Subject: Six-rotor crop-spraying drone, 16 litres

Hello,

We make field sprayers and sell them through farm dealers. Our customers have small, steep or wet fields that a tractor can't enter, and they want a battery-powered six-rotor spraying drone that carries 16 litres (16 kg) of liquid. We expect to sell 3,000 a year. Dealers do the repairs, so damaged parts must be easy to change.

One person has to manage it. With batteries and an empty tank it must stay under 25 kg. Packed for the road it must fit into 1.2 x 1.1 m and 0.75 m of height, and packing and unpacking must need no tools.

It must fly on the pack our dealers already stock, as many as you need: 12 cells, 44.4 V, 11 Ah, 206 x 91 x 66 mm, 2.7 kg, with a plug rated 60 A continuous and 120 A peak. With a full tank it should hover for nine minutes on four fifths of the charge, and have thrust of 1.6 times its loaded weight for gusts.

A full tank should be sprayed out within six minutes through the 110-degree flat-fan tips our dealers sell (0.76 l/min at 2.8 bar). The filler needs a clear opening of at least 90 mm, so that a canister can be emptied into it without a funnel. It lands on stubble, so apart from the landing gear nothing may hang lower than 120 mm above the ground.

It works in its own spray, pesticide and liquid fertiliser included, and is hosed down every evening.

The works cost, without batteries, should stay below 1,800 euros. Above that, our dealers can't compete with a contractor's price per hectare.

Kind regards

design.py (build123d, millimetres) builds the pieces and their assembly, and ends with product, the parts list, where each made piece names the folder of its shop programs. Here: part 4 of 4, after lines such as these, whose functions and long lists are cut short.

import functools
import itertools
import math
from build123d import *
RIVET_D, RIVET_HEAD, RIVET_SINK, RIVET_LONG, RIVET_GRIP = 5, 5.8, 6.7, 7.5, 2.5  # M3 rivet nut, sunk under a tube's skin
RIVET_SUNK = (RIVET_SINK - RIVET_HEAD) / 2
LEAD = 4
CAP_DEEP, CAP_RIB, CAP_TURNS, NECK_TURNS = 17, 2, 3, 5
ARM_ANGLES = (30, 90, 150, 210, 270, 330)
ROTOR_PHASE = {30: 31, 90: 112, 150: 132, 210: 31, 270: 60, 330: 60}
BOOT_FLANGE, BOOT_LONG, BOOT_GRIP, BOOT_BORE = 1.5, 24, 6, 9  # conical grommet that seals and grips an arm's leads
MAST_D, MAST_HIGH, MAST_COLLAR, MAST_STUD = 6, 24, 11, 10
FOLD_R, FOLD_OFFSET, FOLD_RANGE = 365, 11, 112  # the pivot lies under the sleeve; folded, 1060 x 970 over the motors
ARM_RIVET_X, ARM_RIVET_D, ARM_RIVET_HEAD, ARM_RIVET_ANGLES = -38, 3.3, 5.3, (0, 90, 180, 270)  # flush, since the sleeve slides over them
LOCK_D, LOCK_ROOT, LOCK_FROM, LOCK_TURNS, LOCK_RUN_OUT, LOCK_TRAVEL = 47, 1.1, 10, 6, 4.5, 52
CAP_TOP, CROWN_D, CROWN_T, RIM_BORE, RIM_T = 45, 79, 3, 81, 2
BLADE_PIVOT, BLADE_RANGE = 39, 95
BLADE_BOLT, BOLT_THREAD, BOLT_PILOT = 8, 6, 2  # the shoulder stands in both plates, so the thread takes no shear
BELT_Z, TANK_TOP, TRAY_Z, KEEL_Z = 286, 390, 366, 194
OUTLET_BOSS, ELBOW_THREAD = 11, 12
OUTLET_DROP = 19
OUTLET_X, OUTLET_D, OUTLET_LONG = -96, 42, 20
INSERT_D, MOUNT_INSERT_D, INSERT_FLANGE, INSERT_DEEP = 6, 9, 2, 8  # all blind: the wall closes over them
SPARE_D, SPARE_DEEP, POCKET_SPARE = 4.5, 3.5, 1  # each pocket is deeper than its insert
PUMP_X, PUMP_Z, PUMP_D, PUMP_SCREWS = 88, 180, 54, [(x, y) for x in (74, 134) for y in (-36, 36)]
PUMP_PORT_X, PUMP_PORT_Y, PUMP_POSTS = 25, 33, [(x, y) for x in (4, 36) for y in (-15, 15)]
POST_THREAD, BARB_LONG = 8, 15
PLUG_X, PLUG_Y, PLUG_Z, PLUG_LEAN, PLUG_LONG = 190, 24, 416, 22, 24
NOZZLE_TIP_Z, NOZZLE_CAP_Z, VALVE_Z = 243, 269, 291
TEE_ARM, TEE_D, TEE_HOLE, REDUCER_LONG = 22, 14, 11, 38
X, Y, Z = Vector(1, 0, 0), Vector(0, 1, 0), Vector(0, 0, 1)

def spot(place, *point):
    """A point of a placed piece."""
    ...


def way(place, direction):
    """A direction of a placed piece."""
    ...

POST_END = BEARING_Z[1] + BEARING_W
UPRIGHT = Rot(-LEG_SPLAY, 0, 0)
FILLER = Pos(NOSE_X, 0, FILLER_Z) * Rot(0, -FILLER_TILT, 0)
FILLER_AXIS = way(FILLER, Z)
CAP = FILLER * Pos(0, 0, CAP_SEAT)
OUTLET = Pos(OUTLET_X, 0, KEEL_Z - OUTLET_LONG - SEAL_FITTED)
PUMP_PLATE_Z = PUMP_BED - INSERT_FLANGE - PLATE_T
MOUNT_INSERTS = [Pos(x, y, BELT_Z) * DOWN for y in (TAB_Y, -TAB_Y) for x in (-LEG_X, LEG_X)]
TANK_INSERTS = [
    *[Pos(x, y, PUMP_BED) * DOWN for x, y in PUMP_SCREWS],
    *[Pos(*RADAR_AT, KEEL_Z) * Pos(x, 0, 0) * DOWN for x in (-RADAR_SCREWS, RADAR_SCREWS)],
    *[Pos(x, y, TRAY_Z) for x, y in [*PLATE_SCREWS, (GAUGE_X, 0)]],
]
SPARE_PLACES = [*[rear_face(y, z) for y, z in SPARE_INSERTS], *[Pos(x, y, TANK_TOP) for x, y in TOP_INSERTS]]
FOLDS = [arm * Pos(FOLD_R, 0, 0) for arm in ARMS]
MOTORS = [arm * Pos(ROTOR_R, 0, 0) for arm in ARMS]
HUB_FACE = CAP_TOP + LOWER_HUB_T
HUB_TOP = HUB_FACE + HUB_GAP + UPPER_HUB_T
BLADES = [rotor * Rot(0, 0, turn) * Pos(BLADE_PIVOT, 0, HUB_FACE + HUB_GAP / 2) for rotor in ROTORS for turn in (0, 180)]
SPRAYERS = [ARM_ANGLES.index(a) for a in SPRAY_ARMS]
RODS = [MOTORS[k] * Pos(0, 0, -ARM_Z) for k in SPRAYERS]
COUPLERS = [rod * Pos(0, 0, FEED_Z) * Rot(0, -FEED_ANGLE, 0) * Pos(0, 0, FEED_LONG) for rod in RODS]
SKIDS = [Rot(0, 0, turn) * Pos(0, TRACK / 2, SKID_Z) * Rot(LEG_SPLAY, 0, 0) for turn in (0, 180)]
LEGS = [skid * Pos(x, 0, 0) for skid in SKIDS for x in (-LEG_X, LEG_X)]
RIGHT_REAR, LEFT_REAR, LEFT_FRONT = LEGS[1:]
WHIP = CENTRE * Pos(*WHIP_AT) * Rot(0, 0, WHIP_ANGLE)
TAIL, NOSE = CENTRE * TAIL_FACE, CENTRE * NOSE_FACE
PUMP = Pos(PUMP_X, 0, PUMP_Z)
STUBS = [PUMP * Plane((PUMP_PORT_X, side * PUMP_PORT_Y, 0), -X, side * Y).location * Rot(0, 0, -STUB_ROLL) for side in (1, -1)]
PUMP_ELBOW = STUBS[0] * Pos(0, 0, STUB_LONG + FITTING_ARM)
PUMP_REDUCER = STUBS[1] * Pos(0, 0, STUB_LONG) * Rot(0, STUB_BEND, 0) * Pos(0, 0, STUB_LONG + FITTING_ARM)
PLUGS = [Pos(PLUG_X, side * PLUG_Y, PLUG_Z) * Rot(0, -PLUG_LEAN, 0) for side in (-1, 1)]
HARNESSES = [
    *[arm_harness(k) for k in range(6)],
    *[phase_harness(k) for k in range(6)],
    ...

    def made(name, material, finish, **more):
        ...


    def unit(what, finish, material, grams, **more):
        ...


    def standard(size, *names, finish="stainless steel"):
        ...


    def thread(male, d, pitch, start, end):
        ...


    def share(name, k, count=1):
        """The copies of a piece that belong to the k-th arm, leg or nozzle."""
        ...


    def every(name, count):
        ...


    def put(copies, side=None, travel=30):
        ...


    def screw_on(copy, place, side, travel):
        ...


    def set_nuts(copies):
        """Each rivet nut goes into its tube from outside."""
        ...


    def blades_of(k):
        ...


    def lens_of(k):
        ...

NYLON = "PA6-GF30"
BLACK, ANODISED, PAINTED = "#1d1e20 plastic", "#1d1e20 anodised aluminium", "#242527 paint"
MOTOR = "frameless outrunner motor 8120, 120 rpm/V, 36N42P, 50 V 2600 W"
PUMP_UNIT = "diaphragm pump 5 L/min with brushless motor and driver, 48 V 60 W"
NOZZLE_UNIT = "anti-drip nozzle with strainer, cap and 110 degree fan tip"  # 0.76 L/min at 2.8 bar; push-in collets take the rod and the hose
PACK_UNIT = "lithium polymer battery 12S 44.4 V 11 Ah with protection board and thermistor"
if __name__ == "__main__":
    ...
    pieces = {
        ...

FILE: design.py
        **made("Green lens", "PC", "#7fd060 plastic", folder="lens"),
        **made("Lower hub", "aluminium 6061-T6", ANODISED),
        **made("Upper hub", "aluminium 6061-T6", ANODISED),
        **made("Blade CCW", NYLON, "#3c3e44 plastic"),
        **made("Blade CW", NYLON, "#3c3e44 plastic"),
        **made("Leg", "aluminium 6061-T6", ANODISED),
        **made("Skid", "aluminium 6061-T6", ANODISED),
        **made("Leg socket", NYLON, BLACK),
        **made("Skid tee", NYLON, BLACK),
        **made("Skid sleeve", "foam", "black foam"),
        **made("Tank bracket", NYLON, BLACK),
        **made("Tank", "HDPE", "#f1f1ec plastic"),
        **made("Filler cap", "PP", BLACK),
        **made("Outlet cap", "PP", "#f1f1ec plastic"),
        **made("Vent", "TPE", BLACK),
        **made("Neck ring", NYLON, BLACK),
        **made("Tether", "TPE", "black rubber"),
        **made("Filler gasket", "foam", "white foam"),
        **made("Outlet gasket", "silicone", "white rubber"),
        **made("Battery plate", "aluminium 5052-H32", ANODISED),
        **made("Pump plate", "aluminium 5052-H32", ANODISED),
        **made("Gauge blank", NYLON, BLACK),
        **made("Rod foot", NYLON, BLACK),
        **made("Rod root", "silicone", "black rubber"),
        **made("Nozzle rod", "aluminium 6061-T6", ANODISED),

        "Stator": unit(MOTOR, "copper", "steel", 410),
        "Magnet ring": unit(MOTOR, "nickel", "steel", 75),
        "Speed controller": unit("potted field-oriented speed controller 12S 80 A with navigation LED", BLACK, "epoxy", 70),
        "Flight controller": unit("flight controller with inertial sensors and barometer, 5 V 2 W", "#34363a paint", "aluminium", 87),
        "Power module": unit("power module 60 V to 5 V 3 A with voltage sense", "#34363a paint", "aluminium", 41),
        "Receiver": unit("radio receiver 2.4 GHz, 5 V 0.7 W", BLACK, "ABS", 20),
        "Satellite antenna": unit("GNSS antenna with compass, 5 V 0.5 W", "#1f2a33 plastic", "ABS", 45, threads=[thread(False, MAST_D, 1, Z * 0, Z * MAST_STUD)]),
        "Whip antenna": unit("panel whip antenna 2.4 GHz", BLACK, "ABS", 8),
        "Status lamp": unit("RGB status LED module 5 V 0.5 W", "#d8dcd8 plastic", "PC", 6),
        "Radar": unit("ground radar 24 GHz, 5 V 1.5 W", BLACK, "ABS", 85),
        "Battery": unit(PACK_UNIT, "#cfd2d4 plastic", "aluminium", 2600),
        "Battery cap": unit(PACK_UNIT, BLACK, "ABS", 40),
        "Battery strap": unit("hook-and-loop strap 20 mm with buckle", "black fabric", "fabric", 18),
        "Main plug": unit("XT120 plug, male, 60 A, 120 A peak", "#f2c23a plastic", "PA6", 8),
        "Battery plug": unit("XT120 plug, female, 60 A, 120 A peak", "#f2c23a plastic", "PA6", 9),
        "Pump": unit(PUMP_UNIT, BLACK, "PP", 270, threads=[thread(False, 3, 0.5, (x, y, PUMP_PLATE_Z - PUMP_Z), (x, y, PUMP_PLATE_Z - PUMP_Z - POST_THREAD)) for x, y in PUMP_POSTS]),
        "Pump rotor": unit(PUMP_UNIT, "steel", "steel", 110),
        "Flow meter": unit("turbine flow meter 0.3 to 6 L/min, 5 V 0.05 W", "#dfe2e6 plastic", "acetal (POM)", 40),
        "Strainer": unit("flanged thimble strainer 26 mm, 50 mesh", "white plastic", "PP", 4),
        "Outlet elbow": unit("push-in swivel elbow M12 for 8 mm hose", BLACK, "acetal (POM)", 16, threads=[thread(True, ELBOW_THREAD, 1.25, Z * 0, Z * 8)]),
        "Pump elbow": unit("push-in reducing elbow 12-8", BLACK, "acetal (POM)", 14),
        "Pump reducer": unit("push-in reducer 12-8", BLACK, "acetal (POM)", 13),
        **{name: unit("clear polyurethane hose 12 x 9", "#7d8082 plastic", "TPU", grams, flexible=True) for name, grams in (("Suction stub", 2.4), ("Pressure stub", 3.9))},
        "Hose clip": unit("one-ear hose clamp 13.3", "stainless steel", "stainless steel 304", 1.5),
        "Riser tee": unit("push-in reducing tee 8-8-6", BLACK, "acetal (POM)", 10),
        "Arm tee": unit("push-in reducing tee with eyes, run 8 to 6, branch 8", BLACK, "acetal (POM)", 12),
        "Branch tee": unit("push-in reducing tee with eyes, run 6 to 6, branch 8", BLACK, "acetal (POM)", 12),
        "Vent valve": unit("push-in breather with FKM duckbill check valve, 5 mm, opens inward at 5 mbar", BLACK, "PP", 0.3),
        "Coupler": unit("push-in coupler 6-6", BLACK, "acetal (POM)", 5),
        "Feed tube": unit("clear polyurethane hose 6 x 4", "#e6e2d2 plastic", "TPU", 3, flexible=True),
        "Nozzle": unit(NOZZLE_UNIT, BLACK, "acetal (POM)", 32),
        "Nozzle cap": unit(NOZZLE_UNIT, "#0aa878 plastic", "acetal (POM)", 12),
        "Meter tie": unit("cable tie 3.6 x 150", BLACK, "PA6", 1, flexible=True),
        "Tee tie": unit("cable tie 3.6 x 140", BLACK, "PA6", 1, flexible=True),
        "Tie mount": unit("screw-on stand-off cable tie mount", BLACK, "PA6", 1),
        "Grommet": unit("split rubber grommet 25 x 15", "black rubber", "rubber EPDM", 3),  # silicone fills the gaps between its four wires
        "Pump grommet": unit("split rubber grommet 25 x 5.6", "black rubber", "rubber EPDM", 4),
        "Sensor grommet": unit("split rubber grommet 25 with two holes for 2.5 mm cable", "black rubber", "rubber EPDM", 4),
        "Arm grommet": unit("split conical rubber grommet 33 x 9", "black rubber", "rubber EPDM", 5),
        "Phase grommet": unit("silicone grommet 12.5 x 10.5", "black rubber", "silicone", 0.6),
        "Lead grommet": unit("split rubber grommet 11 x 3", "black rubber", "rubber EPDM", 0.8),
        **{name: unit("knurled blind rivet nut M3 with small countersunk head", "stainless steel", "stainless steel 304", 0.7,
                      threads=[thread(False, 3, 0.5, -Z * (RIVET_SUNK + RIVET_GRIP), -Z * (RIVET_SUNK + RIVET_LONG))]) for name in ("Root nut", "Socket nut", "Tee nut")},
        **{name: unit(f"barbed blind heat-set insert M{d} for polyethylene, with wide flange", "brass", "brass", grams, threads=[thread(False, d, pitch, Z * INSERT_FLANGE, Z * (1 - INSERT_DEEP))])
           for name, d, pitch, grams in (("Tank insert", 4, 0.7, 3), ("Mount insert", 5, 0.8, 7))},
        "Spare insert": unit("barbed blind heat-set insert M3 for polyethylene", "stainless steel", "stainless steel 304", 0.6, threads=[thread(False, 3, 0.5, Z, Z * (1 - SPARE_DEEP))]),
        "Hub spacer": unit("round spacer 6 x 3.2 x 8", ANODISED, "aluminium", 0.4),
        "Blade washer": unit("PTFE washer 8.2 x 28 x 0.8", "grey plastic", "PTFE", 1),
        "Blade bolt": unit("low-head shoulder screw 8 x 14, M6, class 12.9, with locking patch", "blackened steel", "alloy steel 42CrMo4", 8.5,  # tightened to 4 N m
                           threads=[thread(True, BOLT_THREAD, 1, Z * (HUB_FACE - BOLT_PILOT - HUB_TOP), Z * (CAP_TOP + 0.5 - HUB_TOP))]),
        "Arm rivet": unit("closed-end countersunk blind rivet 3.2 x 10", ANODISED, "aluminium", 0.3, set=True),
        "Wave washer": unit("wave spring washer for a 24 mm bearing, 40 N at 1 mm, 2 mm free", "stainless steel", "stainless spring steel 301", 0.3),
        "Shaft washer": unit("large washer DIN 9021 M5", "stainless steel", "stainless steel 304", 1.5),
        **{name: unit("heavy washer DIN 7349 M4", "stainless steel", "stainless steel 304", 1.2) for name in ("Pump washer", "Radar washer", "Plate washer")},
        **standard("BEARING 6901", "Bearing outer ring", "Bearing inner ring"),
        **standard("ORING 47x2.5", "Sleeve ring", finish="black rubber"),
        **standard("ORING 12x2.5", "Blade ring", finish="black rubber"),
        **standard("INSERT M3x6", "Canopy insert", "Deck insert", "Flange insert", finish="brass"),
        **standard("INSERT M3x4", "Blank insert", "Collar insert", finish="brass"),
        # Every screw that runs in metal without a locknut is set with medium threadlocker.
        **standard("ISO7380 M3x6", "Blank screw", "Side screw"),
        **standard("ISO7380 M3x8", "Canopy screw", "Foot screw", "Standoff screw"),
        **standard("ISO7380 M3x10", "Deck screw", "Flange screw", "Socket screw", "Tee screw"),
        **standard("ISO7380 M3x12", "Root screw"),
        **standard("ISO7380 M3x14", "Ear screw", "Collar screw"),
        **standard("ISO7380 M3x16", "Centre screw"),
        **standard("ISO7380 M3x20", "Ring screw"),
        **standard("ISO7380 M3x30", "Hub screw"),
        **standard("ISO7380 M4x10", "Pump screw", "Radar screw", "Plate screw"),
        **standard("ISO7380 M4x12", "Gauge screw"),
        **standard("ISO7380 M5x10", "Shaft screw"),
        **standard("ISO7380 M5x12", "Tank screw"),
        **standard("ISO4762 M3x12", "Clamp screw", "Post screw"),
        **standard("ISO2338 6x32", "Pivot pin"),
        **standard("ISO7089 M3", "Canopy washer"),
        **standard("ISO10511 M3", "Ear nut", "Collar nut", "Ring nut"),
        **standard("ISO7040 M6", "Mast nut"),
        **standard("TAPPING 2.9x9.5", "Board screw", "Mount screw"),
        **standard("TAPPING 2.9x22", "Arm tee screw"),
    }

    bodies = {"frame": ["Body-1"], "filler cap": ["Filler cap-1", "Filler gasket-1", "Vent-1", "Vent valve-1"], "pump rotor": ["Pump rotor-1"]}
    joints = [
        {"name": "filler", "type": "screw", "on": "frame", "moves": "filler cap", "at": CAP.position, "axis": FILLER_AXIS, "pitch": LEAD, "range": [0, 360 * (NECK_TURNS - 0.5)], "comes_out": True},
        {"name": "pump", "type": "hinge", "on": "frame", "moves": "pump rotor", "at": PUMP.position, "axis": X},
    ]
    for n, place in enumerate(PLUGS, 1):
        bodies[f"plugs {n}"] = [f"Main plug-{n}", f"Battery plug-{n}"]
        joints.append({"name": f"plugs {n}", "type": "ball", "on": "frame", "moves": f"plugs {n}", "at": spot(place, 0, 0, PLUG_LONG), "axis": way(place, Z), "range": [-5, 5], "slack": True})
    drives = [{"joint": "pump", "by": ["Pump-1", "Pump rotor-1"], "rated": 0.15, "peak": 0.3, "speed": 21000}]
    stops = []
    PUMP_LINES = [("Suction stub-1", "Pump elbow-1", "Hose clip-1"), ("Pressure stub-1", "Pump reducer-1", "Hose clip-2")]
    tank_inserts = every("Mount insert", len(MOUNT_INSERTS)) + every("Tank insert", len(TANK_INSERTS)) + every("Spare insert", len(SPARE_PLACES))
    joins = [
        # The inserts are melted in over their knurls
        *[[name, "Body-1", "press"] for name in every("Canopy insert", 6) + every("Deck insert", 6) + every("Flange insert", 16) + every("Blank insert", 2)],
        *[[name, "Tank-1", "press"] for name in tank_inserts],
        ["Canopy gasket-1", "Body-1", "glue"],  # self-adhesive, and laid on from its carrier sheet
        *[[name, "Deck-1", "glue"] for name in ("Flight controller-1", "Power module-1", "Receiver-1")],  # on adhesive foam pads
        ["Status lamp-1", "Body-1", "glue"], ["Whip antenna-1", "Body-1", "glue"],
        ["Neck ring-1", "Tank-1", "clamp"], ["Vent-1", "Filler cap-1", "snap"], ["Vent valve-1", "Vent-1", "press"], ["Filler gasket-1", "Filler cap-1", "press"],
        ["Outlet gasket-1", "Outlet cap-1", "press"], ["Strainer-1", "Outlet gasket-1", "press"],
        *[[stub, held, how] for stub, fitting, clip in PUMP_LINES for held, how in (("Pump-1", "press"), (fitting, "press"), (clip, "clamp"))],
        *[[tie, held, "tie"] for tie in every("Meter tie", 2) for held in ("Leg-3", "Flow meter-1")],
        *[["Tee tie-1", held, "tie"] for held in ("Leg socket-3", "Riser tee-1")],
        *[[strap, held, "tie"] for strap in every("Battery strap", 2) for held in ("Battery plate-1", *every("Battery", 2))],  # hook and loop, opened to change the packs
        *[[cap, f"Battery-{k + 1}", "glue"] for k in (0, 1) for cap in share("Battery cap", k, 2)],  # the pack comes with its caps on
        *[[f"Main plug-{n}", f"Battery plug-{n}", "press"] for n in (1, 2)],  # held by their sprung contacts, and pulled by hand
    ]
    order = [
        put("Body-1"), put(every("Canopy insert", 6) + every("Deck insert", 6), Z), put(every("Flange insert", 16), -Z), put(["Pump grommet-1", "Sensor grommet-1"], -Z),
        {"group": "board", "steps": [put("Power board-1")]}, put("@board", Z, 70), put(every("Board screw", 4), Z, 60), put("Grommet-1", -Z), put("Tie mount-1", -Z), put("Mount screw-1", -Z),
        put(every("Blank insert", 2), way(NOSE, Z)), put("Nose blank-1", -X), put(every("Blank screw", 2), way(NOSE, Z)),
        put("Status lamp-1", way(TAIL, Z)), put("Whip antenna-1", way(WHIP, X)),
    ]
    propellers = []
    UNLOCKED = 360 * LOCK_TRAVEL / LEAD

    def stowed(k):
        """The joint values that free arm k for folding: sleeve drawn back, blades side by side along the arm."""
        n = k + 1
        return {f"lock {n}": UNLOCKED, f"rotor {n}": (ARM_ANGLES[k] - ROTOR_PHASE[ARM_ANGLES[k]] + 90) % 360, f"blade {n}a": 90, f"blade {n}b": -90}

    for k, (fold, motor) in enumerate(zip(FOLDS, MOTORS)):
        n, out, side, after = k + 1, way(fold, X), way(fold, Y), (k + 1) % 6
        outer_rings, inner_rings = share("Bearing outer ring", k, 2), share("Bearing inner ring", k, 2)
        washers, spacers, blade_rings = share("Blade washer", k, 4), share("Hub spacer", k, 4), share("Blade ring", k, 2)
        rivets, (well_grommet, tip_grommet) = share("Arm rivet", k, len(ARM_RIVET_ANGLES)), share("Arm grommet", k, 2)
        arm_nuts, collar_inserts, side_screws = share("Root nut", k, 4), share("Collar insert", k, 2), share("Side screw", k, 2)
        bodies[f"arm {n}"] = [*[f"{name}-{n}" for name in ("Outer hinge", "Outer arm", "Sleeve ring", "Motor base", "Motor clamp", "Speed controller", "Stator post", "Phase grommet", "Stator", "Wave washer")],
                              lens_of(k), tip_grommet, f"Collar screw-{n}", f"Collar nut-{n}", *collar_inserts, *side_screws, *share("Clamp screw", k, 4), *share("Post screw", k, 4), *outer_rings]
        bodies[f"sleeve {n}"] = [f"Lock sleeve-{n}"]
        bodies[f"rotor {n}"] = [*[f"{name}-{n}" for name in ("Rotor shaft", "Bearing spacer", "Rotor cap", "Rotor yoke", "Magnet ring", "Shaft washer", "Shaft screw", "Lower hub", "Upper hub")],
                                *inner_rings, *spacers, *washers, *share("Hub screw", k, 4), *share("Centre screw", k, 4), *share("Blade bolt", k, 2)]
        joints += [
            {"name": f"fold {n}", "type": "hinge", "on": "frame", "moves": f"arm {n}", "at": spot(fold, 0, FOLD_OFFSET, 0), "axis": Z, "range": [0, FOLD_RANGE],
             "after": {**stowed(k), **stowed(after), **stowed((k + 2) % 6), f"fold {after + 1}": 80}, "holds_by": [f"Outer hinge-{n}", f"Inner hinge-{n}"]},  # drawn together by the sleeve
            {"name": f"lock {n}", "type": "screw", "on": "frame", "moves": f"sleeve {n}", "at": fold.position, "axis": -out, "pitch": LEAD, "range": [0, UNLOCKED], "comes_out": True},
            {"name": f"rotor {n}", "type": "hinge", "on": f"arm {n}", "moves": f"rotor {n}", "at": motor.position, "axis": Z},
        ]
        drives.append({"joint": f"rotor {n}", "by": [f"Stator-{n}", f"Magnet ring-{n}"], "rated": 2.5, "peak": 5, "speed": 27600})
        stops.append({"joint": f"fold {n}", "at": FOLD_RANGE, "between": [f"Outer hinge-{n}", f"Inner hinge-{n}"]})
        for i, (letter, blade) in enumerate(zip("ab", blades_of(k))):
            bodies[f"blade {n}{letter}"] = [blade, blade_rings[i]]
            joints.append({"name": f"blade {n}{letter}", "type": "hinge", "on": f"rotor {n}", "moves": f"blade {n}{letter}", "at": BLADES[2 * k + i].position, "axis": Z,
                           "range": [-BLADE_RANGE, BLADE_RANGE], "holds_by": [blade_rings[i], washers[2 * i + 1]]})
        joins += [  # stator, yoke and shaft are pressed in with retaining compound, and the speed controller is potted
            *[[nut, f"Inner arm-{n}", "crimp"] for nut in arm_nuts], [f"Root seal-{n}", f"Inner arm-{n}", "press"], [f"Root seal-{n}", f"Root cap-{n}", "press"],
            [f"Inner hinge-{n}", f"Inner arm-{n}", "glue"], [f"Pivot pin-{n}", f"Inner hinge-{n}", "press"], *[[name, f"Outer hinge-{n}", "press"] for name in collar_inserts],
            [f"Outer hinge-{n}", f"Outer arm-{n}", "clamp"], [f"Motor base-{n}", f"Outer arm-{n}", "clamp"], [f"Motor clamp-{n}", f"Outer arm-{n}", "clamp"],
            [f"Speed controller-{n}", f"Motor base-{n}", "glue"], [lens_of(k), f"Motor base-{n}", "glue"], [f"Stator-{n}", f"Stator post-{n}", "press"],
            [f"Rotor shaft-{n}", f"Rotor cap-{n}", "press"], [f"Rotor cap-{n}", f"Rotor yoke-{n}", "press"], [f"Magnet ring-{n}", f"Rotor yoke-{n}", "glue"],
            *[[rivet, f"Inner arm-{n}", "stake"] for rivet in rivets], [well_grommet, "Body-1", "press"], [tip_grommet, f"Outer arm-{n}", "press"],
            [outer_rings[0], f"Stator post-{n}", "press"], [outer_rings[1], f"Stator post-{n}", "glue"], *[[ring, f"Rotor shaft-{n}", "press"] for ring in inner_rings],
        ]
        root_screws = share("Root screw", k, 4)
        order += [
            {"group": f"bell {n}", "steps": [put(f"Rotor cap-{n}"), put(f"Rotor shaft-{n}", Z, 50), put(f"Rotor yoke-{n}", -Z, 45), put(f"Magnet ring-{n}", -Z, 45)]},
            {"group": f"motor {n}", "steps": [
                put(f"Stator post-{n}"), put(f"Phase grommet-{n}", Z), put([outer_rings[0], inner_rings[0]], -Z), put(f"Stator-{n}", Z),
                put([f"Bearing spacer-{n}", f"Wave washer-{n}"], Z), put([outer_rings[1], inner_rings[1]], Z), put(f"@bell {n}", Z, 50), put(f"Shaft washer-{n}", -Z), put(f"Shaft screw-{n}", -Z)]},
            {"group": f"drive {n}", "steps": [put(f"Motor base-{n}"), put(lens_of(k), -Z), put(f"Speed controller-{n}", Z, 40), put(f"@motor {n}", Z), put(share("Post screw", k, 4), -Z)]},
            {"group": f"tube {n}", "steps": [put(f"Inner arm-{n}"), *set_nuts(arm_nuts)]},
            {"group": f"arm {n}", "steps": [
                put(f"Outer hinge-{n}"), put(collar_inserts[0], side), put(collar_inserts[1], -side), put(f"Sleeve ring-{n}", -out, 45),
                put(f"Inner hinge-{n}", -out), put(f"Pivot pin-{n}", Z, 40), put(f"@tube {n}", -out, 60),
                *[put(rivet, way(fold * Rot(a, 0, 0), Z), 15) for rivet, a in zip(rivets, ARM_RIVET_ANGLES)],
                {"put": [f"Lock sleeve-{n}"], "path": [-out * LEAD * LOCK_TURNS, -out * 270], "lead": LEAD, "at": fold.position},
                put(f"Outer arm-{n}", out, 60), put(side_screws[0], side), put(side_screws[1], -side), put(f"Collar nut-{n}", -side), put(f"Collar screw-{n}", side),
                put(tip_grommet, out), put(f"@drive {n}", -Z, 70), put(f"Motor clamp-{n}", Z, 50), put(share("Clamp screw", k, 4), Z)]},
            {"group": f"root cap {n}", "steps": [put(f"Root cap-{n}"), put(f"Root seal-{n}", -out)]},
            # The root cap gets its last turn once the arm is home
            screw_on(f"@root cap {n}", fold, out, 3 * LEAD), put(f"@arm {n}", out, 110), put(root_screws[:2], Z), put(root_screws[2:], -Z),
            {"put": [well_grommet], "path": [-out * (BOOT_LONG + 1), Z * 50]},
        ]
        propellers += [put(f"Lower hub-{n}", Z), put(share("Centre screw", k, 4), Z), put(spacers + washers[::2], Z), put(blades_of(k), Z), put(blade_rings, Z), put(washers[1::2], Z),
                       put(f"Upper hub-{n}", Z), put(share("Hub screw", k, 4) + share("Blade bolt", k, 2), Z)]

    nozzles = []
    for i, k in enumerate(SPRAYERS):
        foot, root, rod, body, tip, feed, coupler = (f"{name}-{i + 1}" for name in ("Rod foot", "Rod root", "Nozzle rod", "Nozzle", "Nozzle cap", "Feed tube", "Coupler"))
        bodies[f"arm {k + 1}"] += [foot, root, rod, body, tip, feed, coupler, *share("Foot screw", i, 2)]
        joins += [[foot, root, "press"], [rod, root, "press"], [rod, body, "press"], [feed, body, "press"], [feed, coupler, "press"]]  # the last three are toothed collets
        nozzles += [put(foot, -Z), put(share("Foot screw", i, 2), -Z), put(root, -Z), put(rod, -Z), put([body, tip], -Z), {"put": [feed], "in_place": "threaded"},
                    put(coupler, way(COUPLERS[i], Z), 14)]

    legs = []
    for k, place in enumerate(LEGS):
        n, along, ahead = k + 1, way(place, Z), way(place, X)
        joins += [[f"Tank bracket-{n}", f"Leg-{n}", "clamp"], [f"Skid sleeve-{n}", f"Skid-{k // 2 + 1}", "press"]]
        skid_nut, *leg_nuts = share("Tee nut", k, 2) + share("Socket nut", k, 2)
        joins += [[skid_nut, f"Skid-{k // 2 + 1}", "crimp"], *[[nut, f"Leg-{n}", "crimp"] for nut in leg_nuts]]
        legs += [{"group": f"leg {n}", "steps": [put(f"Leg-{n}"), *set_nuts(leg_nuts)]},
                 put(f"Tank bracket-{n}", way(place * UPRIGHT, Y), 60), put(f"Tank screw-{n}", -Z), put(f"@leg {n}", -along, 200),
                 put(share("Ear nut", k, 2), -ahead, 10), put(share("Ear screw", k, 2), ahead, 15), put(f"Leg socket-{n}", along, 40),
                 *[put(screw, sense * way(place, Y)) for screw, sense in zip(share("Socket screw", k, 2), (1, -1))]]
    for k, place in enumerate(SKIDS):
        ahead, out, screws = way(place, X), way(place, Y), share("Tee screw", k, 4)
        legs += [
            {"group": f"skid {k + 1}", "steps": [
                put(f"Skid-{k + 1}"), *set_nuts(share("Tee nut", k, 4)[::2]),
                *[put(name, sense * ahead, 220) for name, sense in zip(share("Skid tee", k, 2), (-1, 1))], put(screws[::2], out),
                *[put(name, sense * ahead, 130) for name, sense in zip(share("Skid sleeve", k, 2), (-1, 1))]]},
            put(f"@skid {k + 1}", -way(place, Z), 50), put(screws[1::2], out),
        ]

    order += [
        {"group": "outlet", "steps": [put("Outlet cap-1"), put("Strainer-1", Z), put("Outlet gasket-1", Z)]},
        {"group": "filler", "steps": [put("Filler cap-1"), put("Filler gasket-1", -FILLER_AXIS)]},
        *[{"group": f"stub {k + 1}", "steps": [put(stub), put(clip, way(STUBS[k], -Z), 10), put(fitting, way(place, Z), 20)]}
          for k, ((stub, fitting, clip), place) in enumerate(zip(PUMP_LINES, (PUMP_ELBOW, PUMP_REDUCER)))],
        {"group": "pump", "steps": [put(["Pump-1", "Pump rotor-1"]), put("Pump plate-1", Z), put(every("Standoff screw", 4), Z), put("@stub 1", Y), put("@stub 2", -Y)]},
        {"group": "tank and gear", "steps": [
            put("Tank-1"), *[put(name, way(place, Z), 15) for name, place in zip(tank_inserts, MOUNT_INSERTS + TANK_INSERTS + SPARE_PLACES)],
            put("Battery plate-1", Z, 40), put(["Gauge blank-1", *every("Plate washer", 4)], Z), put([*every("Plate screw", 4), "Gauge screw-1"], Z),
            {"put": ["@outlet"], "path": [-Z * LEAD * NECK_TURNS, -Z * 20], "lead": LEAD, "at": OUTLET.position}, put("Outlet elbow-1", -Z),
            put("@pump", -Z), put(every("Pump washer", 4), -Z, 10), put(every("Pump screw", 4), -Z, 12),
            put("Radar-1", -Z), put(every("Radar washer", 2), -Z, 40), put(every("Radar screw", 2), -Z, 40),
            put("Neck ring-1", FILLER_AXIS), screw_on("@filler", FILLER, FILLER_AXIS, 20), put("Tether-1", FILLER_AXIS, 40), put("Vent-1", FILLER_AXIS, 40),
            put("Vent valve-1", FILLER_AXIS), put("Ring screw-1", Y), put("Ring nut-1", -Y), *legs]},
        put("@tank and gear", -Z, 60), put(every("Flange screw", 16), -Z, 15),
        put("Flow meter-1", way(LEFT_REAR, Y), 40), put("Riser tee-1", -X), {"put": [*every("Meter tie", 2), "Tee tie-1"], "in_place": "tied"},
        put(["Arm tee-1", "Branch tee-1"], -Z), put(every("Arm tee screw", 2), -Z), *nozzles,
        put("Deck-1", Z, 40), put(every("Deck screw", 6), Z), put(["Flight controller-1", "Power module-1", "Receiver-1"], Z),
        {"group": "canopy", "steps": [put("Canopy-1"), put("Mast-1", Z), put("Mast nut-1", -Z), put("Lead grommet-1", Z), put("Satellite antenna-1", Z)]},
        put("Canopy gasket-1", Z, 40), put("@canopy", Z, 60), put(every("Canopy washer", 6), Z, 60), put(every("Canopy screw", 6), Z, 60), *propellers,
        *[{"put": [f"Battery-{k + 1}", *share("Battery cap", k, 2)], "path": [Z * 8, X * 320]} for k in (0, 1)],
        {"put": every("Battery strap", 2), "in_place": "threaded"},
        put(every("Main plug", 2), X), put(every("Battery plug", 2), way(PLUGS[0], -Z), 12),
    ]

    def spin(turns):
        return {f"rotor {k + 1}": (-360 if k % 2 else 360) * turns for k in range(6)}

    product = {
        "name": "Six-rotor crop-spraying drone, 16 litres",
        "yearly": 3000,
        "pieces": pieces,
        "bodies": bodies,
        "joins": joins,
        "joints": joints,
        "stops": stops,
        "drives": drives,
        "slings": [["Tether-1", "frame", "filler cap"]],
        "balances": True,
        "tools": [{"on": "Tank-1", "at": [0, 0, BELT_Z], "payload_kg": 16}],
        "carries": [{"on": ["Tank-1"], "newtons": 160}],
        "harnesses": HARNESSES,
        "order": order,
        "show": [
            {"move": {**spin(4), "pump": 1440}, "seconds": 3, "steady": True},
            {"move": {name: value + spin(4).get(name, 0) for k in range(6) for name, value in stowed(k).items()}, "seconds": 1.5},
            {"move": {f"fold {k + 1}": FOLD_RANGE for k in range(6)}, "seconds": 2},
        ],
        "spec": {
            "grams": 22000,  # dry, with batteries: 38 kg at take-off less 16 kg of liquid
            "volts": 44.4,
            "watts": 4500,  # in hover at take-off
            "loads": [{"on": "Stator post-1", "newtons": 150, "way": Z, "at": spot(MOTORS[0], 0, 0, POST_END)}],  # a rotor at full throttle
            "flows": [
                {"of": "water", "bar": 0, "in": [OUTLET_X, 0, KEEL_Z + 15], "out": spot(OUTLET, TEE_ARM + 2, 0, -OUTLET_BOSS - OUTLET_DROP), "bore": 2},
                {"of": "water", "bar": 3, "in": spot(PUMP_ELBOW, TEE_ARM - 2, 0, 0), "out": spot(PUMP_REDUCER, 0, 0, TEE_ARM - 2), "bore": 4},
                {"of": "water", "bar": 3, "in": spot(COUPLERS[0], 0, 0, REDUCER_LONG - 2), "out": spot(RODS[0], 0, 0, NOZZLE_TIP_Z + 3), "bore": 1},
            ],
        },
    }
